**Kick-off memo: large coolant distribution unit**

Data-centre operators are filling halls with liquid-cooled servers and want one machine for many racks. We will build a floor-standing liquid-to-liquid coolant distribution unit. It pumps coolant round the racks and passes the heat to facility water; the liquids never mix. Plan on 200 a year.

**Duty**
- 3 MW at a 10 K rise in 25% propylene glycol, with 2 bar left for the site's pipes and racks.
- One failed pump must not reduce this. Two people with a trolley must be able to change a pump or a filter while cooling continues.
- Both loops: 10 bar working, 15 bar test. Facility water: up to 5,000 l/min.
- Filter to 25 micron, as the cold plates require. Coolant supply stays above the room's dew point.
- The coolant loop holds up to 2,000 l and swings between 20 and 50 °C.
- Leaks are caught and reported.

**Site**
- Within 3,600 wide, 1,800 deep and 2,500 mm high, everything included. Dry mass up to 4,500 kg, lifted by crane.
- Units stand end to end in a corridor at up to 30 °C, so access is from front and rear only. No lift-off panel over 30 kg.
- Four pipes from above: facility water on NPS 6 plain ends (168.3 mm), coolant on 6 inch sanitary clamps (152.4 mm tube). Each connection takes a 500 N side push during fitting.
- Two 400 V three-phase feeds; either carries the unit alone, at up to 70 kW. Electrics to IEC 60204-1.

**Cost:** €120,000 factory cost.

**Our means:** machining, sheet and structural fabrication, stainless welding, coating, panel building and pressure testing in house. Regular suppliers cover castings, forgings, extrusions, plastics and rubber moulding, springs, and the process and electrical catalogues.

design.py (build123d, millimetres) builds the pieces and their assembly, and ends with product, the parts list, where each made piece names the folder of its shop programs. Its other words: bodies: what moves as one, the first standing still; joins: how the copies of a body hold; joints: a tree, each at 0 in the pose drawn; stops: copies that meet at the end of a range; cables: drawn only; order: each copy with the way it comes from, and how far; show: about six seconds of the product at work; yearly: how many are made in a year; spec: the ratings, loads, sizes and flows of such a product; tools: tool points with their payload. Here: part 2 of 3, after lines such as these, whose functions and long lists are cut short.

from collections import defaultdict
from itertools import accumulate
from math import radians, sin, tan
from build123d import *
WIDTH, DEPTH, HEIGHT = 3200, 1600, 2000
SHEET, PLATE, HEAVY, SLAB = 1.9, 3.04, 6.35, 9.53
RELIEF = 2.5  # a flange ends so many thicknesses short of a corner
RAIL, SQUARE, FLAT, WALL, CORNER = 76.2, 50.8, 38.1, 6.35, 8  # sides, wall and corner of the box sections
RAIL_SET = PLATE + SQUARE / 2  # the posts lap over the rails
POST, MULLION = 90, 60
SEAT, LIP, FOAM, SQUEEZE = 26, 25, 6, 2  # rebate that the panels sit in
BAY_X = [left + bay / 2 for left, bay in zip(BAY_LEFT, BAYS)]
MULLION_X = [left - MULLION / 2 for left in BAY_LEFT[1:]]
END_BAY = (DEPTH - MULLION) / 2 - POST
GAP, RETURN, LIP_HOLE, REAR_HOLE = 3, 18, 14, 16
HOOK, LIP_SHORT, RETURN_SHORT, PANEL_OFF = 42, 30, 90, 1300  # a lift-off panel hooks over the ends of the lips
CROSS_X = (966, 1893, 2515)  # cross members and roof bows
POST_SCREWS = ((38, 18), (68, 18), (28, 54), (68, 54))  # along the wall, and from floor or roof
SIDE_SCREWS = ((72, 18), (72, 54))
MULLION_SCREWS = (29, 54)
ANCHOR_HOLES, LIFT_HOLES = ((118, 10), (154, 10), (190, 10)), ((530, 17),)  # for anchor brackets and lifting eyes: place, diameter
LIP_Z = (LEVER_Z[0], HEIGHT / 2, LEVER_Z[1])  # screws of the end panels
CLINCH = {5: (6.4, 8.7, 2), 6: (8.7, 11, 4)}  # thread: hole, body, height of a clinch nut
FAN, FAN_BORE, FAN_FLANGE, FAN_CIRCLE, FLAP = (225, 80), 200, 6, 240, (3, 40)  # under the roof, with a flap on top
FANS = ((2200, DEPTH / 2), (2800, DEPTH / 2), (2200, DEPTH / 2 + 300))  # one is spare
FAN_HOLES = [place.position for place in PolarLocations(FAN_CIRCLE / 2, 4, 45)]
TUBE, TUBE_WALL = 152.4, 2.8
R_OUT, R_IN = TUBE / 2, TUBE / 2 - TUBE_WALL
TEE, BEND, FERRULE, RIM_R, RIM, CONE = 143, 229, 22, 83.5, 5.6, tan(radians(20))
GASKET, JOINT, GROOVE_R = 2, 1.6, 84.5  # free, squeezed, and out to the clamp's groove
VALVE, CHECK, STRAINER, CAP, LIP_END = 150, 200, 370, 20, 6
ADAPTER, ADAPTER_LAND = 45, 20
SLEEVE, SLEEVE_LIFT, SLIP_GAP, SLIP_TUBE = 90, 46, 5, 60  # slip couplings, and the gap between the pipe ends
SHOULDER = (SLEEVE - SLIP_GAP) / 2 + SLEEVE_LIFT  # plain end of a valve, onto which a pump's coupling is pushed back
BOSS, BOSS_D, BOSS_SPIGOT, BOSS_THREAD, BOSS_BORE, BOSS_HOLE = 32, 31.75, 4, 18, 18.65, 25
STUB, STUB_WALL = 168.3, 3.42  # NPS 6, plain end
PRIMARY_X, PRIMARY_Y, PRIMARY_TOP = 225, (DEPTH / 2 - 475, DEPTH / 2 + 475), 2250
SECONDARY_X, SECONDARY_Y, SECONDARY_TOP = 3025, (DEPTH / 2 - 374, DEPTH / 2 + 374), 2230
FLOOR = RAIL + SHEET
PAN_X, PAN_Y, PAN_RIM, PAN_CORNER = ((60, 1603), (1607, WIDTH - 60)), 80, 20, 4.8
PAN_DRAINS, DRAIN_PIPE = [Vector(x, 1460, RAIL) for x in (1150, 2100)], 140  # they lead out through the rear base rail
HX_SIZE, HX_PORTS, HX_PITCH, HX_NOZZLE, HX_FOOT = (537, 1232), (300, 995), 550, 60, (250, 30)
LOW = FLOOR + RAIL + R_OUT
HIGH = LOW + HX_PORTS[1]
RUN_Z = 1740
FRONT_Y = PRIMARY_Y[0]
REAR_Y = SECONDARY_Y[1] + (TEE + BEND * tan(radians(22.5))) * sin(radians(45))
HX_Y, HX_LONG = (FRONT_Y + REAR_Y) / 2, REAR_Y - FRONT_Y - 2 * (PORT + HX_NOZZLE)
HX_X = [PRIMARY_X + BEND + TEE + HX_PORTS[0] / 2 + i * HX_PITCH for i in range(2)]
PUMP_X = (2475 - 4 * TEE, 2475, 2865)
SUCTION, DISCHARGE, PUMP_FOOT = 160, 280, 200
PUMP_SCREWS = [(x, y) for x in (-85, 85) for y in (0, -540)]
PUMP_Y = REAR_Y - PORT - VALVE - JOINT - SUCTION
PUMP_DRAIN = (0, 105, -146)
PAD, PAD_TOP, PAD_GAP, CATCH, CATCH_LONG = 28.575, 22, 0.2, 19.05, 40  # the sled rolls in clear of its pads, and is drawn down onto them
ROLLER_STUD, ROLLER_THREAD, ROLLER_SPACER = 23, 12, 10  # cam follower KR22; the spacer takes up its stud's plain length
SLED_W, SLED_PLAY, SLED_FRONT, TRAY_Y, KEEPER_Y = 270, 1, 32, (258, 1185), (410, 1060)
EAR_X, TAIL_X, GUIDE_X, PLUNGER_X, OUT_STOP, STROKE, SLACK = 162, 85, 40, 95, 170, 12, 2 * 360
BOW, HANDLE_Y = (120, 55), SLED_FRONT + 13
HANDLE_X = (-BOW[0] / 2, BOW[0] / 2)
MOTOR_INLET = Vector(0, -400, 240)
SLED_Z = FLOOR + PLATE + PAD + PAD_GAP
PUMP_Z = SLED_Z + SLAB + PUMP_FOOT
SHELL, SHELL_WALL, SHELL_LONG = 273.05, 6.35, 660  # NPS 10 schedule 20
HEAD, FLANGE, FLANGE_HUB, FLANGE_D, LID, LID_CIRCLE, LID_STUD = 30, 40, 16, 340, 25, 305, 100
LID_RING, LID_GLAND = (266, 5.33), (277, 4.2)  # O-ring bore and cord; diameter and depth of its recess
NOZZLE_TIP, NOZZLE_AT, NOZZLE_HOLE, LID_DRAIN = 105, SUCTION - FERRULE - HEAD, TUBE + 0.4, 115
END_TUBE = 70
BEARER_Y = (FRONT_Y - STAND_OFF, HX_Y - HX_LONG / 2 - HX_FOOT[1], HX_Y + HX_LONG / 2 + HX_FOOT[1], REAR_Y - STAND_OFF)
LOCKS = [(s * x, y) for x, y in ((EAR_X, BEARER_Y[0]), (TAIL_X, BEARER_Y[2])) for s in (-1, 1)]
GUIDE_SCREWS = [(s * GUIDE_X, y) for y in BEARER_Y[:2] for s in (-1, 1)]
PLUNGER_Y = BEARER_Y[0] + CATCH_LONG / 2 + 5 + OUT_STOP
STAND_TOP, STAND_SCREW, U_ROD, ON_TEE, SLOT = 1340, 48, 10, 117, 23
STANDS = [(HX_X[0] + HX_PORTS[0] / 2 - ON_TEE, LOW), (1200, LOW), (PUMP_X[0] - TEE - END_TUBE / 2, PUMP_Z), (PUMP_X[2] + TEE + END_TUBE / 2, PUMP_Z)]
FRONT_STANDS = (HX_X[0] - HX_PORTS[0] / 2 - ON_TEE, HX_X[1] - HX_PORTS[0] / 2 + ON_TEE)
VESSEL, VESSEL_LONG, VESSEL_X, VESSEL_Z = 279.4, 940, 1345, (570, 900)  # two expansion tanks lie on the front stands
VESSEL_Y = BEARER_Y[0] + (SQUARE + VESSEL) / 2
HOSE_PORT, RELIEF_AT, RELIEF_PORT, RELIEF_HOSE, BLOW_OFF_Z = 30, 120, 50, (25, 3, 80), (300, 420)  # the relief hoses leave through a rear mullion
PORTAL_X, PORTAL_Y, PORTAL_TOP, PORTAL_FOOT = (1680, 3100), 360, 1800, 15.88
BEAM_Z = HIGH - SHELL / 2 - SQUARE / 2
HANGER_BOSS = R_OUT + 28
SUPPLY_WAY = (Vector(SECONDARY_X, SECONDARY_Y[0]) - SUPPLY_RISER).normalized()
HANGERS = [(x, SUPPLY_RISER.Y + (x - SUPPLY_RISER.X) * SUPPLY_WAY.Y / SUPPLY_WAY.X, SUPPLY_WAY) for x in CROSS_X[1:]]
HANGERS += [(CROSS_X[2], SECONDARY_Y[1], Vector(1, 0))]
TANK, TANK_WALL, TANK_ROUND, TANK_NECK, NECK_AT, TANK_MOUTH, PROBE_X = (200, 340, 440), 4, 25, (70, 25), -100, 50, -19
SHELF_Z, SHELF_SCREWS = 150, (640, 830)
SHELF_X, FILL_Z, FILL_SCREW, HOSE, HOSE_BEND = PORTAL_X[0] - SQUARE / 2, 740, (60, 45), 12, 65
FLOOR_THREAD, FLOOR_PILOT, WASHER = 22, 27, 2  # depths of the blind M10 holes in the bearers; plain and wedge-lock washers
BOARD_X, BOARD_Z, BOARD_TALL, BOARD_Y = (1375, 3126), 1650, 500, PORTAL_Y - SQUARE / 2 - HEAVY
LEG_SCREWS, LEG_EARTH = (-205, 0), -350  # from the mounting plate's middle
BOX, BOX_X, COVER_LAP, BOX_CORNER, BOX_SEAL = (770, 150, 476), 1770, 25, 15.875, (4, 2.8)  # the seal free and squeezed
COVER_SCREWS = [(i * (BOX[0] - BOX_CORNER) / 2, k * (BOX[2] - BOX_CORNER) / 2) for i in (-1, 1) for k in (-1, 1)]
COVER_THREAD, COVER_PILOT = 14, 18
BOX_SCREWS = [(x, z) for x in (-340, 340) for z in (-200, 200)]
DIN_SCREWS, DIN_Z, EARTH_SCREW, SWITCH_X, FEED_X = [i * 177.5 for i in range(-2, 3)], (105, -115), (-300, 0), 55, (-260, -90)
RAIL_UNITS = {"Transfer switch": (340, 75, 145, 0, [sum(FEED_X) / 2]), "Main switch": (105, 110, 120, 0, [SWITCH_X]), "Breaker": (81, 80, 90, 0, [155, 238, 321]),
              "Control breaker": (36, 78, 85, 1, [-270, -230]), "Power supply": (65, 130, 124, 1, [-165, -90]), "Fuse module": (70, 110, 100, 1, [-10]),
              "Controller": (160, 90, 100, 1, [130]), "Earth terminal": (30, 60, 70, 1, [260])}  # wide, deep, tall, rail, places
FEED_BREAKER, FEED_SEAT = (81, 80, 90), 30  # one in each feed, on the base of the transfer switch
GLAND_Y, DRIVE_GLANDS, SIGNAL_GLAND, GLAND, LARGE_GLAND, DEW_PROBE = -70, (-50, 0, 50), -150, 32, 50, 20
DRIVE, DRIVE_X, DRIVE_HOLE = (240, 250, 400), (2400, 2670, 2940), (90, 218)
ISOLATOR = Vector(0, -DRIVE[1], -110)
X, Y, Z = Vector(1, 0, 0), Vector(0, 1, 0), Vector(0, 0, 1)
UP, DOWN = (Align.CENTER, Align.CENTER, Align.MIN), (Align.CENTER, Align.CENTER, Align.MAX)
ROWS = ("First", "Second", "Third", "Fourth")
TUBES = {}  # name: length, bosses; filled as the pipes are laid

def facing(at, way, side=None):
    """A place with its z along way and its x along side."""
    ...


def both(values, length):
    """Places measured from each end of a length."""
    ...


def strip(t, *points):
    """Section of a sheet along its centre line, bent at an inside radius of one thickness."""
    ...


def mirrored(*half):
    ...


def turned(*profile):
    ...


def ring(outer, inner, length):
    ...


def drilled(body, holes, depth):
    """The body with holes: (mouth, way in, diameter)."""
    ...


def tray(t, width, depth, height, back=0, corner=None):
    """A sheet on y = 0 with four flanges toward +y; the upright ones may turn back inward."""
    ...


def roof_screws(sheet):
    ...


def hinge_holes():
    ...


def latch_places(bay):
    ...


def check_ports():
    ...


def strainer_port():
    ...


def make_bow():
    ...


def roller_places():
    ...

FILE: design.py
def make_pump_guide():
    """A channel whose walls carry the rollers, with lips against tipping, and a flat tongue for the front pads."""
    h, x, top = PLATE / 2, SLED_W / 2 + SLED_PLAY + PLATE / 2, SLED_Z + SLAB - FLOOR + 4 + PLATE / 2
    with BuildPart() as p:
        with BuildSketch(Plane.XZ.offset(-TRAY_Y[1])):
            add(strip(PLATE, *mirrored((x - 21, top), (x, top), (x, h))))
        extrude(amount=TRAY_Y[1] - TRAY_Y[0])
        with Locations([(0, y + s * DEPTH / 2, top + h) for y, s in zip(KEEPER_Y, (-1, 1))]):  # the lips end short
            Box(2 * SLED_W, DEPTH, 2 * RELIEF * PLATE, mode=Mode.SUBTRACT)
        with BuildSketch():
            with Locations((0, TRAY_Y[0])):  # bend reliefs
                Rectangle(2 * (x + h - RELIEF * PLATE), 12)
            with Locations((0, TRAY_Y[0] - 50)):
                RectangleRounded(2 * (EAR_X + PAD_TOP), 92, 5)
        extrude(amount=PLATE)
    holes = [(place.position - Z * FLOOR, -Plane(place).z_dir, 10.2) for place in roller_places()]
    return drilled(p.part, holes + [((a, y, 0), Z, 11) for a, y in LOCKS + GUIDE_SCREWS], PLATE)


def make_sled_pad():
    with BuildPart() as p:
        with BuildSketch(Plane.YZ):
            Polygon((-PAD_TOP - PAD, 0), (PAD_TOP, 0), (PAD_TOP, PAD), (-PAD_TOP, PAD), align=None)
        extrude(amount=PAD / 2, both=True)
        Hole(5.5)
    return p.part


def make_sled_stop():
    with BuildPart() as p:
        Box(CATCH, CATCH_LONG, CATCH, align=UP)
    return p.part


def make_roller_stud():
    return turned((0, -ROLLER_STUD), (5, -ROLLER_STUD), (5, 0), (8.5, 0), (8.5, 0.6), (6, 0.6), (6, 12.7), (8.5, 12.7), (8.5, 13.3), (0, 13.3))


def make_plunger_body():
    with BuildPart() as p:
        add(turned((5.05, -17), (8, -17), (8, 0), (5.05, 0)))
        add(hexagon(19, 8, 10.1))
    return p.part


def make_plunger():
    return turned((0, -17 - STROKE), (5, -17 - STROKE), (5, 8), (9, 8), (9, 20), (14, 24), (14, 30), (0, 32))


def make_sled():
    """Its four forks run in under the heads of the lock screws, which centre and stop it, and stay in the base."""
    side, ear, front, rear = SLED_W / 2, EAR_X + PAD_TOP, BEARER_Y[0] + PAD_TOP, BEARER_Y[2] + PAD_TOP
    with BuildPart() as p:
        with BuildSketch() as plate:
            Polygon(*mirrored((ear, SLED_FRONT), (ear, front), (side, front), (side, rear - 45), (side - 15, rear))[::-1], align=None)
            fillet(plate.vertices(), 5)
            with Locations([(x, y + 0.5) for x, y in LOCKS]):
                Circle(5.5, mode=Mode.SUBTRACT)
                Polygon(*mirrored((5.5, 0), (5.5, 11), (10, PAD_TOP))[::-1], align=None, mode=Mode.SUBTRACT)
            with Locations([(x, PUMP_Y + y) for x, y in PUMP_SCREWS]):
                Circle(5.5, mode=Mode.SUBTRACT)
            with Locations([(x, HANDLE_Y) for x in HANDLE_X]):
                Circle(3.5, mode=Mode.SUBTRACT)
            with Locations((PLUNGER_X, PLUNGER_Y)):
                Circle(8, mode=Mode.SUBTRACT)
        extrude(amount=SLAB)
    return p.part


def make_pull_handle():
    return drilled(make_bow(), [((x, 0, 0), Z, 6) for x in HANDLE_X], 14)


# ---- Make-up set

def tank_form(inset=0):
    """Three rounded bands, whose creases stiffen the walls, and a neck."""
    tall = (TANK[2] + 2 * TANK_ROUND) / 3
    with BuildPart() as band:
        Box(TANK[0] - 2 * inset, TANK[1] - 2 * inset, tall - 2 * inset, align=UP)
        fillet(band.edges(), TANK_ROUND - inset)
    with BuildPart() as p:
        with Locations([Z * (inset + i * (tall - TANK_ROUND)) for i in range(3)]):
            add(band.part)
        with Locations((0, NECK_AT, TANK[2] - inset)):
            Cylinder(TANK_NECK[0] / 2 - inset, TANK_NECK[1], align=UP)
        fillet(p.edges().filter_by(GeomType.CIRCLE).group_by(Axis.Z)[-2], 6 + inset)
    return p.part


def make_tank():
    with BuildPart() as p:
        add(tank_form())
        add(tank_form(TANK_WALL), mode=Mode.SUBTRACT)
    return drilled(p.part, [((0, NECK_AT, TANK[2] + TANK_NECK[1]), -Z, TANK_MOUTH)], TANK_WALL)


def make_tank_cap():
    r, port = TANK_NECK[0] / 2 - 1.8, HOSE / 2 - 0.25  # stretched over neck and hose
    cap = turned((port, 0), (r, 0), (r, -15), (r + 6, -15), (r + 6, 4), (12, 4), (12, 15), (port, 15))
    return drilled(cap, [((PROBE_X, 0, 0), Z, 7.5)], 4)


def make_tank_shelf():
    wide, long, h = TANK[0] + 2 * PLATE + 2, TANK[1] + 2 * PLATE + 2, PLATE / 2
    with BuildPart() as p:
        with BuildSketch(Plane.XZ):
            add(strip(PLATE, (h - wide, 70), (h - wide, h), (-h, h), (-h, SHELF_SCREWS[1] + 25 - SHELF_Z)))
        extrude(amount=long / 2 - RELIEF * PLATE, both=True)
        with BuildSketch(Plane.YZ.offset(-wide / 2)):
            add(strip(PLATE, *mirrored((long / 2 - h, 70), (long / 2 - h, h))))
        extrude(amount=wide / 2 - RELIEF * PLATE, both=True)
    holes = [((0, 0, z - SHELF_Z), -X, 7) for z in SHELF_SCREWS]
    holes += [((0, s * FILL_SCREW[0], FILL_Z - SHELF_Z + s * FILL_SCREW[1]), -X, CLINCH[6][0]) for s in (-1, 1)]
    return drilled(p.part, holes, PLATE)


def make_fill_pump():
    with BuildPart() as p:
        Box(150, 110, 3, align=UP)
        Box(160, 60, 90, align=UP)
        with Locations(facing(Z * (SHELF_X - PLATE - FILL_X), X)):
            Hole(HOSE / 2 - 1.5)
    holes = [((s * 80, 0, SHELF_X - PLATE - FILL_X), X * -s, HOSE) for s in (-1, 1)]
    return drilled(drilled(p.part, holes, 15), [((-s * FILL_SCREW[0], s * FILL_SCREW[1], 0), Z, 7) for s in (-1, 1)], 3)


def make_hose(points, d=HOSE, wall=1.5, bend=HOSE_BEND):
    with BuildPart() as p:
        with BuildLine() as path:
            FilletPolyline(points, radius=bend)
        with BuildSketch(Plane(points[0], z_dir=Vector(points[1]) - points[0])):
            Circle(d / 2)
            Circle(d / 2 - wall, mode=Mode.SUBTRACT)
        sweep(path=path.wire())
    return p.part


# ---- Electrics

def drive_screws(x):
    return [(x + i * DRIVE_HOLE[0], k * DRIVE_HOLE[1]) for i in (-1, 1) for k in (-1, 1)]


def box_holes():
    return BOX_SCREWS + [(x, z) for x in DIN_SCREWS for z in DIN_Z] + [EARTH_SCREW]


def make_mounting_plate():
    with BuildPart() as p:
        with BuildSketch(Plane.XZ), Locations((sum(BOARD_X) / 2, 0)):
            RectangleRounded(BOARD_X[1] - BOARD_X[0], BOARD_TALL, 6)
        extrude(amount=-HEAVY)
    tapped = [(BOX_X + x, z) for x, z in box_holes()] + [hole for x in DRIVE_X for hole in drive_screws(x)]
    return drilled(p.part, [((x, 0, z), Y, 6) for x, z in tapped] + [((x, 0, z), Y, 7) for x in PORTAL_X for z in LEG_SCREWS], HEAVY)


def gland_places():
    """Name, outside mouth, way in, thread."""
    places = [("Large gland", (x, GLAND_Y, BOX[2] / 2), -Z, LARGE_GLAND) for x in FEED_X]
    places += [("Large gland", (-BOX[0] / 2, GLAND_Y, SIGNAL_GLAND), X, LARGE_GLAND), ("Dew probe", (-BOX[0] / 2, GLAND_Y, 0), X, DEW_PROBE)]
    return places + [("Gland", (BOX[0] / 2, GLAND_Y, z), -X, GLAND) for z in DRIVE_GLANDS]


def make_control_box():  # its back is bedded on the mounting plate in sealant
    holes = [((x, 0, z), -Y, 7) for x, z in box_holes() + [(PORTAL_X[0] - BOX_X, z) for z in LEG_SCREWS]]
    holes += [(at, way, d + 0.5) for _, at, way, d in gland_places()]
    return drilled(Rot(0, 0, 180) * tray(SHEET, *BOX, corner=BOX_CORNER), holes, SHEET)


def make_box_corner():  # seam-welded into the box, and tapped for the cover
    with BuildPart() as p:
        Box(BOX_CORNER, BOX_CORNER, BOX[1], align=DOWN)
        CounterBoreHole(2.5, 3, COVER_THREAD, COVER_PILOT)
    return p.part


def make_box_cover():
    holes = [((x, 0, z), Y, 7) for x, z in COVER_SCREWS] + [((SWITCH_X, 0, DIN_Z[0]), Y, 56)]
    return drilled(tray(SHEET, BOX[0] + 16, COVER_LAP, BOX[2] + 16), holes, SHEET)


def make_cover_seal():
    with BuildPart() as p:
        with BuildSketch(Plane.XZ):
            Rectangle(BOX[0] + 6, BOX[2] + 6)
            Rectangle(BOX[0] - 2 * BOX_CORNER, BOX[2] - 2 * BOX_CORNER, mode=Mode.SUBTRACT)
            with Locations(COVER_SCREWS):
                Circle(3, mode=Mode.SUBTRACT)
        extrude(amount=-BOX_SEAL[0])
    return p.part


def make_din_rail():  # EN 60715, 35 x 7.5
    with BuildPart() as p:
        with BuildSketch(Plane.ZY):
            Polygon(*mirrored((17.5, -6.5), (17.5, -7.5), (12.5, -7.5), (12.5, -1)), (13.5, -6.5), (13.5, 0), (-13.5, 0), (-13.5, -6.5), align=None)
        extrude(amount=DIN_SCREWS[-1] + 15, both=True)
    return drilled(p.part, [((x, 0, 0), -Y, 6.5) for x in DIN_SCREWS], 1)


def make_rail_unit(name):
    wide, deep, tall = RAIL_UNITS[name][:3]
    with BuildPart() as p:
        with BuildSketch(Plane.ZY):
            Polygon(*mirrored((17.5, -7.5), (17.5, -6.5), (17, -6.5), (17, -3), (tall / 2, -3), (tall / 2, 15 - deep), (22, 15 - deep), (22, -deep)), align=None)
        extrude(amount=wide / 2, both=True)
    return p.part


def make_transfer_switch():  # its motor drive stands between the two breakers, and lets only one of them close
    wide, deep, tall = FEED_BREAKER
    with BuildPart() as p:
        add(make_rail_unit("Transfer switch"))
        with Locations([(x - sum(FEED_X) / 2, -FEED_SEAT - deep / 2, -tall / 2) for x in FEED_X]):
            Box(wide, deep, 2 * tall, align=UP, mode=Mode.SUBTRACT)
    return p.part


def make_feed_breaker():
    wide, deep, tall = FEED_BREAKER
    with BuildPart() as p:
        with Locations(Y * -deep / 2):
            Box(wide, deep, tall)
        with Locations(Y * -deep):  # toggle
            Box(wide - 20, 20, 10)
    return p.part


def make_main_switch():
    return drilled(make_rail_unit("Main switch"), [((0, -110, 0), Y, 10)], 30)


def make_switch_knob(tall):
    with BuildPart() as p:
        add(turned((0, -29.95), (4.95, -29.95), (4.95, 0.05), (25, 0.05), (25, tall), (0, tall)))
        with Locations(Z * tall):
            Box(12, 46, 20, align=UP)
    return p.part

def make_drive():
    with BuildPart() as p:
        with BuildSketch(Plane.XZ):
            RectangleRounded(DRIVE[0], DRIVE[2], 10)
        extrude(amount=DRIVE[1])
        with BuildSketch(Plane.XZ):
            RectangleRounded(DRIVE[0], 2 * DRIVE_HOLE[1] + 24, 10)
            with Locations(drive_screws(0)):
                Circle(3.5, mode=Mode.SUBTRACT)
        extrude(amount=3)
        with Locations((0, -DRIVE[1], 90)):  # keypad
            Box(80, 8, 120)
    return drilled(p.part, [(ISOLATOR, Y, 10)], 30)


def make_fan():  # without its blades
    side, deep = FAN
    with BuildPart() as p:
        with BuildSketch(Plane.XY.offset(-FAN_FLANGE), Plane.XY.offset(-deep)):
            RectangleRounded(side, side, 12)
            Circle(FAN_BORE / 2, mode=Mode.SUBTRACT)
            with Locations(FAN_HOLES):
                Circle(2.25, mode=Mode.SUBTRACT)
        extrude(amount=FAN_FLANGE)
        with Locations(Z * -deep):
            add([ring(FAN_BORE + 8, FAN_BORE, deep), Solid.make_cylinder(46, deep)])
        with BuildSketch(Plane.XY.offset(-2), Plane.XY.offset(-deep)):  # finger guards
            for r in range(94, 46, -8):
                Circle(r)
                Circle(r - 2, mode=Mode.SUBTRACT)
            Rectangle(FAN_BORE + 2, 3)
            Rectangle(3, FAN_BORE + 2)
        extrude(amount=2)
    return p.part


def make_fan_flap():  # its blades stand open in the draught, and fall shut when the fan stops
    with BuildPart() as p:
        with BuildSketch():
            RectangleRounded(FAN[0], FAN[0], 12)
            Circle(FAN_BORE / 2, mode=Mode.SUBTRACT)
            with Locations(FAN_HOLES):
                Circle(2.25, mode=Mode.SUBTRACT)
        extrude(amount=FLAP[0])
        with BuildSketch():
            with GridLocations(0, FLAP[1], 1, 4):
                Rectangle(FAN[0], 1.5)
            Circle(FAN_BORE / 2 + 1, mode=Mode.INTERSECT)
        extrude(amount=FLAP[1])
        add(ring(FAN_BORE + 4, FAN_BORE, FLAP[1]))
    return p.part


def make_gland(d):
    return turned((d * 0.35, -10), (d / 2, -10), (d / 2, 0), (d * 0.6, 0), (d * 0.6, 22), (d * 0.45, 28), (d * 0.35, 28))


def make_dew_probe():
    r = DEW_PROBE / 2
    return turned((0, -10), (r, -10), (r, 0), (r + 3, 0), (r + 3, 15), (6, 18), (6, 60), (0, 60))


def make_grommet(hole, bore):
    r = hole / 2
    return turned((bore / 2, -3), (r + 3, -3), (r + 3, 0), (r, 0), (r, SHEET), (r + 3, SHEET), (r + 3, SHEET + 3), (bore / 2, SHEET + 3))


# ---- Fasteners

def hexagon(across, height, bore=0):
    with BuildPart() as p:
        with BuildSketch():
            RegularPolygon(across / 2, 6, major_radius=False)
            if bore:
                Circle(bore / 2, mode=Mode.SUBTRACT)
        extrude(amount=height)
    return p.part


def make_screw(name):
    standard, size = name.split()
    d, length = map(float, size.strip("M").split("x"))
    r, top = d / 2, {"ISO7380": 0.55 * d, "ISO4762": d, "ISO7045": 0.78 * d, "TAPPING": 0.83 * d}.get(standard, 0)
    head = {"ISO7380": [(r, 0), (0.875 * d, 0), (0.875 * d, 0.08 * d), (0.79 * d, 0.22 * d), (0.35 * d, top)],
            "ISO4762": [(r, 0), (0.8 * d, 0), (0.8 * d, top)], "ISO10642": [(r, -0.62 * d), (1.12 * d, 0)], "ISO4017": [(r, 0)]}
    pan = [(r, 0), (0.97 * d, 0), (0.97 * d, top / 2), (0.62 * d, top)]
    with BuildPart() as p:
        add(turned((0, -length), (r, -length), *head.get(standard, pan), (0, top)))
        if standard == "ISO4017":
            add(hexagon({6: 10, 8: 13, 10: 16, 12: 18}[d], 0.64 * d))
        else:
            with Locations(Z * (top - 0.35 * d)):
                add(hexagon(0.6 * d, d), mode=Mode.SUBTRACT)
    return p.part


def make_lock_screw():
    with BuildPart() as p:
        add(turned((0, -60), (5, -60), (5, 0), (10.4, 0), (10.4, 1.5), (7, 3), (0, 3)))
        add(hexagon(13, 9.7))
    return p.part


def make_clinch_nut(d):
    hole, body, height = CLINCH[d]
    return turned((d / 2, -0.9), (hole / 2, -0.9), (hole / 2, 0), (body / 2, 0), (body / 2, height), (d / 2, height))


def make_weld_stud():
    return turned((0, 0), (3.75, 0), (3.75, 1), (3, 1), (3, 12), (0, 12))


# ---- Where every copy stands, what joins it, and when it goes in

PLACES, BODIES, JOINS, JOINTS, STOPS, ORDER = defaultdict(list), {"frame": []}, [], [], [], []


def put(name, place, way=None, steps=ORDER, travel=60):
    """Adds a copy, coming in from way."""
    PLACES[name].append(place)
    copy = f"{name}-{len(PLACES[name])}"
    if way is not None:
        steps.append({"put": [copy], "from": way, "travel": travel})
    return copy


def put_all(name, places, way, steps=ORDER, travel=60):
    copies = [put(name, place) for place in places]
    steps.append({"put": copies, "from": way, "travel": travel})
    return copies


def screws(name, heads, out, steps=ORDER):
    return put_all(name, [facing(at, out) for at in heads], out, steps)


def foot_screws(seats):
    """Each on a washer, which bridges the foot's slot."""
    screws("Washer", seats, Z)
    screws("Foot screw", [Vector(at) + Z * WASHER for at in seats], Z)


def fit(group, steps, way, travel=300, into=ORDER):
    """What was built aside goes in as one."""
    ORDER.append({"group": group, "steps": steps})
    into.append({"put": ["@" + group], "from": way, "travel": travel})


def clinched(name, place, way, nut, seats, into=ORDER):
    """Puts a folded piece, with nuts pressed in from behind at the seats."""
    if not seats:
        return put(name, place, way, into)
    steps = []
    piece = put(name, place, way, steps)
    join("press", piece, *put_all(nut, [place * facing(at, Y) for at in seats], Plane(place).y_dir, steps, 10))
    fit(piece.lower(), steps, way, 60, into)
    return piece


def join(how, first, *others):
    JOINS.extend([first, other, how] for other in others)


def moves(name, kind, copies, axis, span, at=(0, 0, 0), on="frame", **more):
    BODIES[name] = copies
    JOINTS.append({"name": name, "type": kind, "on": on, "moves": name, "at": at, "axis": axis, "range": [0, span], **more})
    return name


class Pipe:
    """Lays pipework end to end. What lies between two clamps is TIG-welded aside, as a spool."""

    def __init__(self, at, way, last=None):
        self.at, self.way, self.axis, self.last = Vector(at), way, way, last
        self.steps, self.spools, self.fittings, self.ports, self.first, self.side = [], [], [], [], None, None

    def place(self, side=None, length=0):
        return facing(self.at + self.way * length, self.way * (-1 if length else 1), side)

    def weld(self, name, length, side=None, turned_round=False):
        copy = put(name, self.place(side, length if turned_round else 0), self.way, self.steps)
        if self.last:
            join("weld", self.last, copy)
        self.first, self.last, self.at = self.first or copy, copy, self.at + self.way * length
        return self

    def tube(self, name, length, side=None, bosses=(), under=()):
        seats = [(z, s, unit) for s, row in ((1, bosses), (-1, under)) for z, unit in row]
        TUBES[name], start = (round(length, 3), [(z, s) for z, s, _ in seats]), self.at
        self.weld(name, length, side)
        for z, s, unit in seats:
            at, out = start + self.way * z + side * s * R_OUT, side * s
            join("weld", self.last, put("Boss", facing(at, out), out, self.steps))
            self.fittings.append((unit, at + out * BOSS, out, -Z if self.way.Z else Y if at.Y > DEPTH / 2 else -Y))
        return self

    def slip(self, name, length, **more):
        """A link with a slip coupling in it, which takes up 5 mm of length and 2 degrees between two spools."""
        self.tube(name, length - SLIP_GAP - SLIP_TUBE, Z, **more).end_spool()
        sleeve = [put(part, facing(self.at + self.way * SLIP_GAP / 2, self.way, Z)) for part in ("Coupling", "Coupling liner")]
        self.spools.append({"put": sleeve, "from": self.way, "travel": 100})
        before, self.at, self.last = self.last, self.at + self.way * SLIP_GAP, None
        join("clamp", sleeve[1], sleeve[0], before, self.tube("Slip tube", SLIP_TUBE).last)
        return self

    def exchanger_link(self):
        if self.at.Z < PUMP_Z:
            return self.slip("Drain link", HX_PITCH - 2 * TEE, under=((45, "Low drain"),))
        return self.slip("Exchanger link", HX_PITCH - 2 * TEE)

    def to(self, name, point, short=BEND, **more):
        return self.tube(name, (Vector(point) - self.at).dot(self.way) - short, **more)

    def elbow(self, way):
        angle = round(self.way.get_angle(way))
        start, leg = self.at, BEND * tan(radians(angle / 2))
        self.weld("Elbow" if angle == 90 else "Half elbow", 0, (way - self.way * way.dot(self.way)).normalized())
        self.at, self.way = start + (self.way + way) * leg, way
        return self

    def tee(self, way, bend=None):
        """Its branch ends in a ferrule, which is kept as a port."""
        branch = Pipe(self.at + (self.way + way) * TEE, way, self.weld("Tee", 2 * TEE, way).last)
        branch.steps = self.steps
        self.ports.append((branch.elbow(bend) if bend else branch).ferrule())
        return self

    def ferrule(self):
        return self.weld("Ferrule", FERRULE, turned_round=not self.last)

    def cap(self, unit, side=Z):
        opening = not self.last
        self.fittings.append((unit, self.at + self.way * (0 if opening else CAP), self.way * (-1 if opening else 1), side))
        return self.weld("End cap", CAP, turned_round=opening)

    def screw_in(self):
        for unit, at, out, side in self.fittings:
            put(unit, facing(at, out, side), out, self.steps, 80)

    def end_spool(self):
        self.screw_in()
        fit(f"spool with {self.last.lower()}", self.steps, self.axis, 100, self.spools)
        self.steps, self.fittings = [], []
        return self

    def fit(self, group, way, lifted=False):
        """A low header is lifted, for its drain to pass the pan's rim."""
        if self.spools and self.steps:
            self.end_spool()
        self.screw_in()
        ORDER.extend([{"group": group, "steps": self.spools or self.steps},
                      {"put": ["@" + group], "path": [way * 60, Z * 20, way * 240] if lifted else [way * 300]}])
        return self

    def seal(self, gasket=True):
        """A gasket on the open end; the clamp follows the next part."""
        if gasket:
            put("Gasket", facing(self.at + self.way * JOINT / 2, self.way), self.way)
        self.before, self.at, self.last, self.sleeve = self.last, self.at + self.way * JOINT, None, None
        return self

    def couple(self):
        """A slip coupling on a pump's spigot."""
        self.seal(gasket=False)
        self.sleeve = [put(name, facing(self.at - self.way * SLIP_GAP / 2, self.way, X)) for name in ("Coupling", "Coupling liner")]
        ORDER.append({"put": self.sleeve, "from": self.way, "travel": 200})
        return self

    def shut(self, mate=None, away=(), wing=False):
        """The clamp closes from both sides, one lug toward a valve's lever."""
        lug = self.side or (-Y if self.way.Z else Z)
        for name, s in (("Clamp jaw", 1), ("Clamp back", -1)):
            half = put(name if wing else "Clamp half", facing(self.at - self.way * JOINT / 2, self.way, lug if wing else lug * s))
            out = self.way.cross(lug) * s
            ORDER.append({"put": [half], "path": [out * 95, *away]})
            join("clamp", half, *filter(None, (self.before, mate)))
        return self

    def unit(self, name, length, side=-Y, disc=None, joint="valve"):
        copies, self.side = [put(name, self.place(side))], side
        if disc:
            middle = self.at + self.way * (SHOULDER + 20 if self.sleeve else length / 2)
            copies.append(put(disc, facing(middle - self.way * length / 2, self.way, side)))
            self.joint = moves(f"{joint} {len(PLACES[disc])}", "hinge", copies[1:], side, 90, middle, holds_by=copies)
        ORDER.append({"put": copies, "from": self.way, "travel": 200})
        if not self.sleeve:
            self.shut(copies[0])
        self.last, self.at = copies[0], self.at + self.way * length
        return self

    def valve(self, side):
        """Open as it stands, and shut after a quarter turn."""
        return self.unit("Suction valve" if self.sleeve else "Valve body", VALVE, side, "Valve disc")


def lay_frame(top):
    """The MIG-welded base or top frame."""
    steps, name, z = [], "top" if top else "base", HEIGHT - RAIL / 2 if top else RAIL / 2
    front = put(f"Front {name} rail", Pos(0, RAIL_SET, z), Z, steps)
    across = [put(f"End {name} rail", wall * Pos(DEPTH / 2, RAIL_SET, z), Y, steps) for wall in END_WALLS]
    across += [put("Roof bow" if top else "Cross member", Pos(x, DEPTH / 2, HEIGHT - FLAT / 2 if top else FLAT / 2), Y, steps) for x in CROSS_X]
    across += [put("Stub beam", Pos(PRIMARY_X - (STUB + SQUARE) / 2, DEPTH / 2, z), Y, steps)] if top else []
    rear = put(f"Rear {name} rail", Pos(0, DEPTH - RAIL_SET, z), Y, steps)
    for rail, y, inward in ((front, PLATE + WALL, Y), (rear, DEPTH - PLATE - WALL, -Y)):
        bosses = [] if top else put_all("Lift boss", [facing((x, y, z), -inward) for x, _ in both(LIFT_HOLES, WIDTH)], inward, steps)
        join("weld", rail, *across, *bosses)
    for row, y in zip(ROWS, () if top else BEARER_Y):
        join("weld", put(f"{row} bearer", Pos(0, y, RAIL - FLAT / 2), Z, steps), *across)
    fit(name, steps, Z)


def lay_pump_guide(i, x):
    steps = []
    guide = put("Pump guide", Pos(x, 0, FLOOR), Z, steps)
    pads = [put("Sled pad", Pos(x + a, y, FLOOR + PLATE), Z, steps) for a, y in LOCKS]
    stop = put("Sled stop", Pos(x + PLUNGER_X, BEARER_Y[0], FLOOR + PLATE), Z, steps)
    join("weld", guide, stop, *pads)
    for place in [Pos(X * x) * place for place in roller_places()]:
        inward, roller = Plane(place).z_dir, [put("Roller stud", place), put("Roller", place)]
        steps.append({"put": roller, "path": [inward * 60, Z * 80]})
        for name, behind in (("Roller spacer", PLATE), ("Roller nut", PLATE + ROLLER_SPACER)):
            put(name, facing(place.position - inward * behind, -inward), -inward, steps)
        BODIES[roller[1].lower()] = roller[1:]
        JOINTS.append({"name": roller[1].lower(), "type": "hinge", "on": "frame", "moves": roller[1].lower(), "at": place.position, "axis": X})
    fit(f"guide {i}", steps, Z)
    screws("Bed screw", [(x + a, y, FLOOR + PLATE) for a, y in GUIDE_SCREWS], Z)


def lay_pumps():
    for i, x in enumerate(PUMP_X, 1):
        lay_pump_guide(i, x)
        steps, body, pump = [], f"pump {i}", Vector(x, PUMP_Y, PUMP_Z)
        sled = put("Sled", Pos(x, 0, SLED_Z), Z, steps)
        plunger = [put(name, Pos(x + PLUNGER_X, PLUNGER_Y, SLED_Z + SLAB)) for name in ("Plunger body", "Plunger")]
        unit = [put("Pump", Pos(pump), Z, steps), sled, plunger[0], put("Drain cock", facing(pump + PUMP_DRAIN, Y, X), Y, steps)]
        for name, under in (("Lock washer", 0), ("Pump screw", WASHER)):
            unit += screws(name, [(x + a, PUMP_Y + b, SLED_Z - under) for a, b in PUMP_SCREWS], -Z, steps)
        unit.append(put("Pull handle", Pos(x, HANDLE_Y, SLED_Z + SLAB), Z, steps))
        BODIES[body] = unit + screws("Handle screw", [(x + a, HANDLE_Y, SLED_Z) for a in HANDLE_X], -Z, steps)
        fit(body, steps, -Y, 1200)
        ORDER.append({"put": plunger, "path": [Z * 30, X * 15, Z * 20, X * 100]})
        locks = [put("Lock screw", Pos(x + a, y, SLED_Z + SLAB)) for a, y in LOCKS]
        ORDER.extend([{"put": locks[:2], "path": [Z * 62, Y * -300]}, {"put": locks[2:], "from": Z, "travel": 80}])
        STOPS.append({"joint": body, "at": 0, "between": [sled, locks[-1]]})
        free = {moves(lock.lower(), "screw", [lock], Z, SLACK, (x + a, y, SLED_Z), pitch=1.5): SLACK for lock, (a, y) in zip(locks, LOCKS)}
        # The plunger meets the sled stop while the pump still stands on all four rollers; lifted, it lets the pump run out
        free[moves(f"release {i}", "slide", plunger[1:], Z, STROKE, (x + PLUNGER_X, PLUNGER_Y, SLED_Z), body, holds_by=plunger)] = STROKE
        free[moves(f"plug {i}", "slide", [put("Motor plug", Pos(pump + MOTOR_INLET), Z)], Z, 100, pump + MOTOR_INLET, body, comes_out=True)] = 100
        FREE_PUMP.append(free)


def lay_primary():
    for z in (LOW, HIGH):
        ports = [Pipe((x - HX_PORTS[0] / 2, HX_Y - HX_LONG / 2 - HX_NOZZLE, z), -Y, f"Exchanger-{i}").seal() for i, x in ((2, HX_X[1]), (1, HX_X[0]))]
        pipe = Pipe((HX_X[1] - HX_PORTS[0] / 2 + TEE + CAP, FRONT_Y, z), -X).cap("Sensor").tee(Y).exchanger_link().tee(Y)
        if z == LOW:  # inlet
            pipe.elbow(Y).to("Primary run", Y * PRIMARY_Y[1]).elbow(Z)
            pipe.to("Primary riser", Z * (HIGH + BEND + VALVE - STRAINER), 0, side=X, bosses=((RELIEF_AT, "Relief valve"), (250, "Flow sensor")))
        else:
            pipe.elbow(Z)
        pipe.ferrule().end_spool()
        for x in FRONT_STANDS:
            put("Pipe U bolt", facing((x, FRONT_Y, z), Y, Z), Y, pipe.spools, 250)
        pipe.fit("primary inlet" if z == LOW else "primary outlet", -Y, lifted=z == LOW)
        for port, branch in zip(ports, pipe.ports):
            port.shut(branch.last)
        pipe.seal()
        if z == LOW:
            strainer(pipe).seal().valve(Y).seal()
        else:
            pipe.unit("Control valve", VALVE, Y, "Control disc", "control valve").seal()
            pipe.unit("Throttle valve", VALVE, Y, "Throttle disc", "throttle valve").seal()  # takes over when the control valve has failed open
        stub = Pipe(pipe.at, Z).ferrule().weld("Stub adapter", ADAPTER).weld("Primary stub", STUB_LONG)
        pipe.shut(stub.fit("inlet stub" if z == LOW else "outlet stub", Z).first)


def lay_vessels():
    """The two front stands carry the expansion tanks, and hold both primary headers."""
    steps = []
    for x in FRONT_STANDS:
        stand(x, BEARER_Y[0], steps)
    for z in VESSEL_Z:
        for name in ("Expansion tank", "Tank valve"):
            put(name, facing((VESSEL_X, VESSEL_Y, z), X, Z), Y if name == "Expansion tank" else X, steps)
        for x in FRONT_STANDS:
            u_bolt("Vessel U bolt", Vector(x, VESSEL_Y, z), Y, Z, VESSEL, steps)
    ORDER.extend([{"group": "tank rack", "steps": steps}, {"put": ["@tank rack"], "path": [Y * -75, Z * 25, Y * -600]}])
    foot_screws([(x + s * STAND_SCREW, BEARER_Y[0], FLOOR + SLAB) for x in FRONT_STANDS for s in (-1, 1)])
    screws("Lock nut", [at for x in FRONT_STANDS for z in (LOW, HIGH) for at in nut_seats(Vector(x, FRONT_Y, z), Y, Z, TUBE)], -Y)


def strainer(pipe):
    """The water comes from above, and the basket hangs forward."""
    place = pipe.place(-Y, STRAINER)
    copy = put("Strainer", place, Z, travel=200)
    screw_into(place, strainer_port(), "Drain cock")  # blows the basket clean in service
    pipe.shut(copy).last, pipe.at = copy, pipe.at + Z * STRAINER
    return pipe


def screw_into(place, ports, *units):
    for (at, way), unit in zip(ports, units):
        seat = place * facing(at, -way, Y)
        put(unit, seat, Plane(seat).z_dir)


def lay_filter(i, inlet):
    """Stands a filter on the discharge valve; gives its outlet."""
    x, shell_y = PUMP_X[i], PUMP_Y + NOZZLE_AT
    body = Pipe((x, PUMP_Y + SUCTION, HIGH), -Y).ferrule().weld("Filter head", HEAD).weld("Filter shell", SHELL_LONG, -Z)
    shell = body.last
    body.weld("Filter flange", FLANGE, -Z)
    steps, nozzle = [], Pipe(inlet.at, Z)
    nozzle.ferrule().to("Filter nozzle", Z * HIGH, NOZZLE_TIP, side=Y)
    join("weld", shell, nozzle.last)
    fit(f"nozzle {i + 1}", nozzle.steps, -Z, 60, body.steps)
    element = [put(name, facing((x, shell_y + LIP_END, HIGH), -Y, -Z)) for name in ("Filter element", "Element ring")]
    body.steps.append({"put": element, "from": -Y, "travel": 750})
    join("press", element[1], f"Filter head-{i + 1}")
    put("Lid ring", facing(body.at + Y * LID_GLAND[1] / 2, -Y), -Y, body.steps)
    lid, steps = facing(body.at, -Y, -Z), []
    seats = [lid * Pos(Z * LID) * at for at in PolarLocations(LID_CIRCLE / 2, 8, -157.5)]
    studs = [seats.pop(), seats.pop(0)]  # the lid hangs on the upper two while its bolts are out
    put_all("Lid stud", [seat * Pos(Z * (LID_STUD - LID - FLANGE + FLANGE_HUB)) for seat in studs], -Y, body.steps)
    join("weld", put("Filter lid", lid, -Y, steps), *put_all("Lid handle", [lid * Pos(0, y, LID) for y in (-80, 80)], -Y, steps))
    fit(f"lid {i + 1}", steps, -Y, 100, body.steps)
    put_all("Lid nut", studs, -Y, body.steps)
    put_all("Lid bolt", seats, -Y, body.steps)
    body.fittings += [("Drain cock", on(lid, s * LID_DRAIN, 0, LID), -Y, X) for s in (-1, 1)]  # the upper one bleeds air
    body.fit(f"filter {i + 1}", Z)
    inlet.shut(nozzle.first)
    u_bolt("Filter U bolt", Vector(x, PORTAL_Y, HIGH), Z, X, SHELL)
    return Pipe((x, PUMP_Y + SUCTION, HIGH), Y, body.first)


def nut_seats(at, out, across, pipe):
    return [at - out * (pipe / 2 + SQUARE) + across * s * (pipe + U_ROD) / 2 for s in (-1, 1)]


def u_bolt(name, at, out, across, pipe, steps=ORDER, away=None):
    put(name, facing(at, out, across), out, steps, SQUARE + pipe + 30)
    nuts = [put("Lock nut", facing(seat, -out)) for seat in nut_seats(at, out, across, pipe)]
    steps.append({"put": nuts, "path": [out * -18, away or out * -42]})

def lay_secondary():
    def exchanger_ports(z):
        return [Pipe((x + HX_PORTS[0] / 2, HX_Y + HX_LONG / 2 + HX_NOZZLE, z), Y, f"Exchanger-{i}").seal() for i, x in ((2, HX_X[1]), (1, HX_X[0]))]

    def couple(ports, header, away=()):
        for port, branch in zip(ports, header.ports):
            port.shut(branch.last, away)

    def pump_header(z, upper, lower):
        pipe = Pipe((PUMP_X[2] + TEE + END_TUBE + CAP, REAR_Y, z), -X).cap("Plug").tube("End tube", END_TUBE).tee(-Y)
        link = PUMP_X[2] - PUMP_X[1] - 2 * TEE
        return pipe.tube("Pump link", link, Z, [(link / 2, upper)], [(link / 2, lower)]).tee(-Y)

    inlets, outlets = [], []
    for i, x in enumerate(PUMP_X):
        inlet = Pipe((x, PUMP_Y + SUCTION, PUMP_Z), Y).couple().valve(Z)
        riser = Pipe((x, PUMP_Y, PUMP_Z + DISCHARGE), Z).couple().unit("Check valve", CHECK)
        screw_into(PLACES["Check valve"][i], check_ports(), "Drain cock", "Sensor")  # the cock vents the pump
        for name, pipe in (("suction", inlet), ("discharge", riser)):  # slackened, each is pushed back clear of the pump
            slide = moves(f"{name} coupling {i + 1}", "slide", pipe.sleeve, pipe.way, SLEEVE_LIFT, pipe.at, holds_by=[pipe.sleeve[1], pipe.last])
            FREE_PUMP[i][slide] = SLEEVE_LIFT
        inlets.insert(0, inlet.seal())
        outlets.insert(0, lay_filter(i, riser.seal().valve(-Y).seal()).seal().valve(Z).seal())
        FREE_PUMP[i] = {inlet.joint: 90, riser.joint: 90, **FREE_PUMP[i]}

    suction = pump_header(PUMP_Z, "Sensor", "Low drain").tee((Z - Y).normalized(), Z)
    leg = suction.ports.pop()
    couple(inlets, suction.tee(-Y).tube("End tube", END_TUBE).cap("Hose elbow", -Y).fit("suction header", Y), away=[Y * -45])

    ports = exchanger_ports(LOW)
    supply = Pipe((HX_X[1] + HX_PORTS[0] / 2 + TEE + CAP, REAR_Y, LOW), -X).cap("Plug").tee(-Y).exchanger_link().tee(-Y)
    couple(ports, supply.elbow(Z).ferrule().fit("supply header", Y, lifted=True))

    strainer(leg.seal()).seal().valve(-Y).seal()
    supply.seal().valve(Y).seal()

    outlets += exchanger_ports(HIGH)
    header = pump_header(HIGH, "Air vent", "Sensor").tube("Discharge link", 2 * TEE).tee(-Y)
    header.slip("Header link", header.at.X - HX_X[1] - HX_PORTS[0] / 2 - TEE).tee(-Y).exchanger_link().tee(-Y)
    couple(outlets, header.cap("Relief valve", -Z).fit("discharge header", Y))
    for x, low in STANDS:
        for z in (low, HIGH):
            u_bolt("Pipe U bolt", Vector(x, REAR_Y, z), Y, Z, TUBE)

    for name, pipe, way, y, away, bosses in (("Return", leg, X, SECONDARY_Y[1], [Z * -110], ((60, "Air vent"), (200, "Sensor"))),
                                             ("Supply", supply, SUPPLY_WAY, SECONDARY_Y[0], [], ((450, "Air vent"), (600, "Sensor"), (950, "Flow sensor")))):
        line = Pipe(pipe.at, Z).ferrule().to(f"{name} riser", Z * RUN_Z).elbow(way).to(f"{name} run", (SECONDARY_X, y), side=Z, bosses=bosses)
        line.elbow(Z).to("Secondary stub", Z * SECONDARY_TOP, FERRULE).ferrule()
        pipe.shut(line.fit(f"{name.lower()} line", Z).first, away=away)


def lay_hangers():
    """Each is set to height by its screw, and locked by the nut."""
    for x, y, way in HANGERS:
        place = facing((x, y, RUN_Z), Z, Z.cross(way))
        join("clamp", "Return run-1" if way == X else "Supply run-1", put("Hanger top", place, Z, travel=100), put("Hanger strap", place, -Z, travel=100))
        screws("Nut", [(x, y, RUN_Z + HANGER_BOSS)], Z)


def lay_pans():
    """They are bedded on the bearers in sealant, which shuts the screw holes."""
    pans = []
    for name, (left, right), drain in zip(("Left pan", "Right pan"), PAN_X, PAN_DRAINS):
        steps, place, inset = [], Pos((left + right) / 2, DEPTH / 2, RAIL), 2 * RELIEF * SHEET - PAN_CORNER
        pan = put(name, place, Z, steps)
        corners = GridLocations(right - left - inset, DEPTH - 2 * PAN_Y - inset, 2, 2)
        join("weld", pan, *put_all("Pan corner", [place * corner for corner in corners], Z, steps), put("Pan drain", Pos(drain), -Z, steps))
        fit(name.lower(), steps, Z)
        join("glue", pan, *[f"{row} bearer-1" for row in ROWS])
        put("Drain pipe", facing(drain + (0, 18, -RAIL / 2), Y), Y, travel=DRAIN_PIPE)
        pans.append(pan)
    join("glue", put("Pan strip", Pos((PAN_X[0][1] + PAN_X[1][0]) / 2, DEPTH / 2, RAIL + PAN_RIM), Z), *pans)


def lay_portal():
    steps = []
    beam = put("Portal beam", Pos(0, PORTAL_Y, BEAM_Z), Z, steps)
    for x, out in zip(PORTAL_X, (-X, X)):
        leg = put("Portal leg", Pos(x, PORTAL_Y, 0), out, steps)
        join("weld", leg, beam, put("Portal foot", Pos(x, PORTAL_Y, FLOOR), -Z, steps))
    fit("portal", steps, Z)
    foot_screws([(x, y, FLOOR + PORTAL_FOOT) for x in PORTAL_X for y in BEARER_Y[:2]])


def stand(x, y, into=ORDER):
    steps = []
    post = put("Stand", Pos(x, y, 0), Z, steps)
    join("weld", post, put("Stand foot", Pos(x, y, FLOOR) * Rot(0, 0, 90), -Z, steps))
    fit(post.lower(), steps, Z, into=into)


def lay_stands():
    for x, _ in STANDS:
        stand(x, BEARER_Y[3])
        foot_screws([(x + s * STAND_SCREW, BEARER_Y[3], FLOOR + SLAB) for s in (-1, 1)])


def lay_make_up():
    steps, at = [], Vector(TANK_X, PORTAL_Y, SHELF_Z + PLATE)
    shelf = put("Tank shelf", Pos(SHELF_X, PORTAL_Y, SHELF_Z), Z, steps)
    seats = [Vector(SHELF_X, PORTAL_Y + s * FILL_SCREW[0], FILL_Z + s * FILL_SCREW[1]) for s in (-1, 1)]
    join("press", shelf, *screws("Clinch nut", seats, X, steps))
    tank = put("Tank", Pos(at), Z, steps, 750)
    cap = put("Tank cap", Pos(TANK_MOUTH_AT), Z, steps)
    join("press", cap, put("Level probe", Pos(TANK_MOUTH_AT + (PROBE_X, 0, 4)), Z, steps, 450))
    pump = put("Fill pump", facing((SHELF_X - PLATE, PORTAL_Y, FILL_Z), -X, -Y), -X, steps)
    screws("Frame screw", [seat - X * (PLATE + 3) for seat in seats], -X, steps)
    ORDER.extend([{"group": "make-up set", "steps": steps}, {"put": ["@make-up set"], "path": [X * -20, Y * -600]}])
    screws("Leg screw", [(SHELF_X - PLATE, PORTAL_Y, z) for z in SHELF_SCREWS], -X)
    join("rests", tank, shelf)
    join("press", cap, tank)
    hose("Suction hose", pump, cap)
    hose("Fill hose", pump, "Tank valve-2")
    hose("Link hose", "Tank valve-2", "Tank valve-1")
    hose("Tank hose", "Tank valve-1", "Hose elbow-1")


def hose(name, *ends):
    copy = put(name, Pos())
    ORDER.append({"put": [copy], "in_place": "threaded"})
    join("press", copy, *ends)  # the collets of its end fittings grip it


def unit_place(name, i=0):
    *_, rail, places = RAIL_UNITS[name]
    return Vector(BOX_X + places[i], BOARD_Y - SHEET, BOARD_Z + DIN_Z[rail])


def lay_electrics():
    steps, shell, box = [], [], Vector(BOX_X, BOARD_Y, BOARD_Z)
    back, rim = box - Y * SHEET, box - Y * BOX[1]
    put("Mounting plate", Pos(0, BOARD_Y, BOARD_Z), Y, steps)
    join("weld", put("Control box", Pos(box), -Y, shell), *put_all("Box corner", [facing(rim + (x, 0, z), -Y, X) for x, z in COVER_SCREWS], -Y, shell, 160))
    fit("control box", shell, -Y, 60, steps)
    screws("Device screw", [back + (x, 0, z) for x, z in BOX_SCREWS], -Y, steps)
    screws("Earth screw", [back + (EARTH_SCREW[0], 0, EARTH_SCREW[1])], -Y, steps)
    rails = put_all("DIN rail", [Pos(back + Z * z) for z in DIN_Z], -Y, steps, 160)
    screws("Device screw", [back + (x, -1, z) for x in DIN_SCREWS for z in DIN_Z], -Y, steps)
    for name, at, way, _ in gland_places():
        put(name, facing(box + at, -way), -way, steps)
        put(name + " nut", facing(box + at + way * SHEET, way), way, steps, 20)
    for name, (_, deep, _, rail, places) in RAIL_UNITS.items():
        for i in range(len(places)):
            unit = [put(name, Pos(unit_place(name, i)))]
            if name == "Transfer switch":
                unit += [put("Feed breaker", Pos(BOX_X + x, back.Y - FEED_SEAT, unit_place(name).Z)) for x in FEED_X]
            if name == "Main switch":
                unit.append(put("Switch knob", facing(unit_place(name) - Y * deep, -Y, X)))
                moves("main switch", "hinge", unit[1:], -Y, 90, unit_place(name), holds_by=unit)
            steps.append({"put": unit, "from": -Y, "travel": 160})
            join("snap", rails[rail], unit[0])
    for i, x in enumerate(DRIVE_X):
        at = Vector(x, BOARD_Y, BOARD_Z)
        unit = [put("Drive", Pos(at)), put("Isolator knob", facing(at + ISOLATOR, -Y, X))]
        steps.append({"put": unit, "from": -Y, "travel": 60})
        FREE_PUMP[i] = {moves(f"isolator {i + 1}", "hinge", unit[1:], -Y, 90, at + ISOLATOR, holds_by=unit): 90, **FREE_PUMP[i]}
        screws("Device screw", [(a, BOARD_Y - 3, BOARD_Z + z) for a, z in drive_screws(x)], -Y, steps)
    fit("electrics", steps, -Y, 400)
    screws("Leg screw", [(x, BOARD_Y - (SHEET if x < BOX_X else 0), BOARD_Z + z) for x in PORTAL_X for z in LEG_SCREWS], -Y)
    screws("Earth screw", [FRAME_EARTH], -Y)
    steps, face = [], rim - Y * (BOX_SEAL[1] + SHEET)
    join("glue", put("Box cover", Pos(face), -Y, steps), put("Cover seal", Pos(face + Y * SHEET), Y, steps))
    put("Switch bezel", facing(face + (SWITCH_X, SHEET, DIN_Z[0]), -Y), -Y, steps)
    fit("box cover", steps, -Y, 60)
    screws("Cover screw", [face + (x, 0, z) for x, z in COVER_SCREWS], -Y)


def outward(wall):
    return -Plane(wall).y_dir


def on(wall, *point):
    return (wall * Pos(point)).position


def lip_nuts(*xs):
    return [(x, SEAT + PLATE, z - HEIGHT / 2) for x in xs for z in LIP_Z]


def lay_end_wall(wall):
    """Two posts, a mullion and two panels, screwed together on the bench."""
    steps, out, middles = [], outward(wall), (POST + END_BAY / 2, DEPTH - POST - END_BAY / 2)
    put_all("End panel", [wall * Pos(x, 0, HEIGHT / 2) for x in middles], out, steps)
    put("End mullion", wall * Pos(DEPTH / 2, 0, HEIGHT / 2), -out, steps)
    for y, inward in ((0, 1), (DEPTH, -1)):
        place = facing((wall.position.X, y, HEIGHT / 2), Z * -out.X * inward, -out)
        clinched("Corner post", place, -out, "Clinch nut", lip_nuts(POST + REAR_HOLE) if y and out.X < 0 else [], steps)
    screws("Sheet screw", [on(wall, x + s * (END_BAY / 2 - LIP_HOLE), SEAT + PLATE, z) for x in middles for s in (-1, 1) for z in LIP_Z], -out, steps)
    fit("left wall" if out.X < 0 else "right wall", steps, out)


def lay_posts():
    # The powder is masked under the screw heads, so that all that is screwed to the frame is earthed
    for wall in END_WALLS:
        lay_end_wall(wall)
    front, rear = ([Pos(x, wall.position.Y, HEIGHT / 2) * Rot(*wall.orientation) for x in MULLION_X] for wall in LONG_WALLS)
    lip, steps = MULLION / 2 + REAR_HOLE, []
    put_all("Mullion", front[::2], -Y)
    clinched("Hinge mullion", front[1], -Y, "Hinge nut", [(a, PLATE, z) for a, z in hinge_holes()])
    clinched("Drain mullion", rear[0], Y, "Clinch nut", lip_nuts(-lip, lip), steps)
    put_all("Drain union", [facing((MULLION_X[0], DEPTH - PLATE, z), -Y, X) for z in BLOW_OFF_Z], -Y, steps)
    screws("Drain union nut", [(MULLION_X[0], DEPTH, z) for z in BLOW_OFF_Z], Y, steps)
    fit("mullion with unions", steps, Y, 60)
    clinched("Mullion", rear[1], Y, "Clinch nut", lip_nuts(lip))
    put("Mullion", rear[2], Y)
    rows = [(wall, both(POST_SCREWS, WIDTH), xs) for wall, xs in zip(LONG_WALLS, (MULLION_X, [WIDTH - x for x in MULLION_X]))]
    rows += [(wall, both(SIDE_SCREWS, DEPTH), [DEPTH / 2]) for wall in END_WALLS]
    for top in (False, True):
        if top:
            lay_frame(top)
        for wall, heads, xs in rows:
            heads = heads + [(x, z) for x in xs for z in MULLION_SCREWS]
            screws("Frame screw", [on(wall, x, 0, HEIGHT - z if top else z) for x, z in heads], outward(wall))
    for y in PRIMARY_Y:
        u_bolt("Stub U bolt", Vector(PRIMARY_X, y, HEIGHT - RAIL / 2), X, Y, STUB, away=Z * -60)
    for i, name in enumerate(("Primary relief hose", "Secondary relief hose"), 1):
        hose(name, f"Relief valve-{i}", f"Drain union-{i}")


def lay_roof():
    put_all("Hanger screw", [Pos(x, y, HEIGHT - FLAT + WALL) for x, y, _ in HANGERS], Z, travel=200)
    steps = []
    sheets = [put("Left roof", Pos(Z * HEIGHT), Z, travel=300), put("Middle roof", Pos(Z * HEIGHT), Z), put("Right roof", Pos(Z * HEIGHT), Z, steps)]
    fans = [Vector(*at, HEIGHT) for at in FANS]
    put_all("Fan", [Pos(fan) for fan in fans], -Z, steps)
    put_all("Fan flap", [Pos(fan + Z * SHEET) for fan in fans], Z, steps)
    for hole in FAN_HOLES:
        screws("Fan screw", [fan + hole + Z * (SHEET + FLAP[0]) for fan in fans], Z, steps)
        steps.append({"put": [put("Fan nut", facing(fan + hole - Z * FAN_FLANGE, -Z)) for fan in fans], "path": [Z * -15, hole / 2]})
    fit("roof with fans", steps, Z, 350)
    screws("Frame screw", [(x, y, HEIGHT + SHEET) for i in range(3) for x, y in roof_screws(i)], Z)
    for sheet, name, x, ys in ((sheets[0], "Primary collar", PRIMARY_X, PRIMARY_Y), (sheets[2], "Secondary collar", SECONDARY_X, SECONDARY_Y)):
        join("glue", sheet, *put_all(name, [Pos(x, y, HEIGHT + SHEET) for y in ys], Z, travel=300))
    put_all("Grommet", [Pos(BOX_X + x, BOARD_Y + GLAND_Y, HEIGHT) for x in FEED_X], Z)
    top = Vector(SECONDARY_X, SECONDARY_Y[0], SECONDARY_TOP)  # the front stub wears its clamp, ready for the site's pipe
    stub = Pipe(top, Z, nearest(top, "Ferrule")).seal(gasket=False)
    stub.side = X
    stub.shut(wing=True)


def nearest(point, *names):
    return min(((place.position - point).length, f"{name}-{i}") for name in names for i, place in enumerate(PLACES[name], 1))[1]


def lay_foam(middle, bay):
    for s in (-1, 1):
        place = middle * Pos(s * (bay - LIP - 2) / 2, SEAT - FOAM / 2, 0)
        join("glue", put("Foam strip", place, outward(middle)), nearest(place.position, "Corner post", "Mullion", "Hinge mullion"))


def lay_panel(name, x, bay, rear=False):
    middle = Pos(x, DEPTH * rear, HEIGHT / 2) * Rot(0, 0, 180 * rear)
    out, open_bay = outward(middle), BAY_X[1 if rear else 2]
    lift = (out + Z).normalized()
    lay_foam(middle, bay)
    copies, latches = [put(name, middle, lift, travel=100)], {}
    body = copies[0].lower()
    places = [middle * Pos(a, 0, z) * Rot(90, 0, 0 if a > 0 else 180) for a, z in latch_places(bay)]
    for place in sorted(places, key=lambda place: -round(abs(place.position.X - open_bay))):
        latch = [put("Latch body", place), put("Latch cam", place)]
        ORDER.append({"put": latch, "path": [out * (-45 if rear else -39), X * (open_bay - place.position.X)]})  # by way of the bay that is still open
        copies += [latch[0], put("Latch bezel", place, out)]
        latches[moves(f"latch {len(PLACES['Latch cam'])}", "hinge", latch[1:], out, 90, place.position, body, holds_by=latch)] = 90
    moves(body, "slide", copies, lift, PANEL_OFF, middle.position, loose=True, after=latches)
    return {**latches, body: PANEL_OFF}
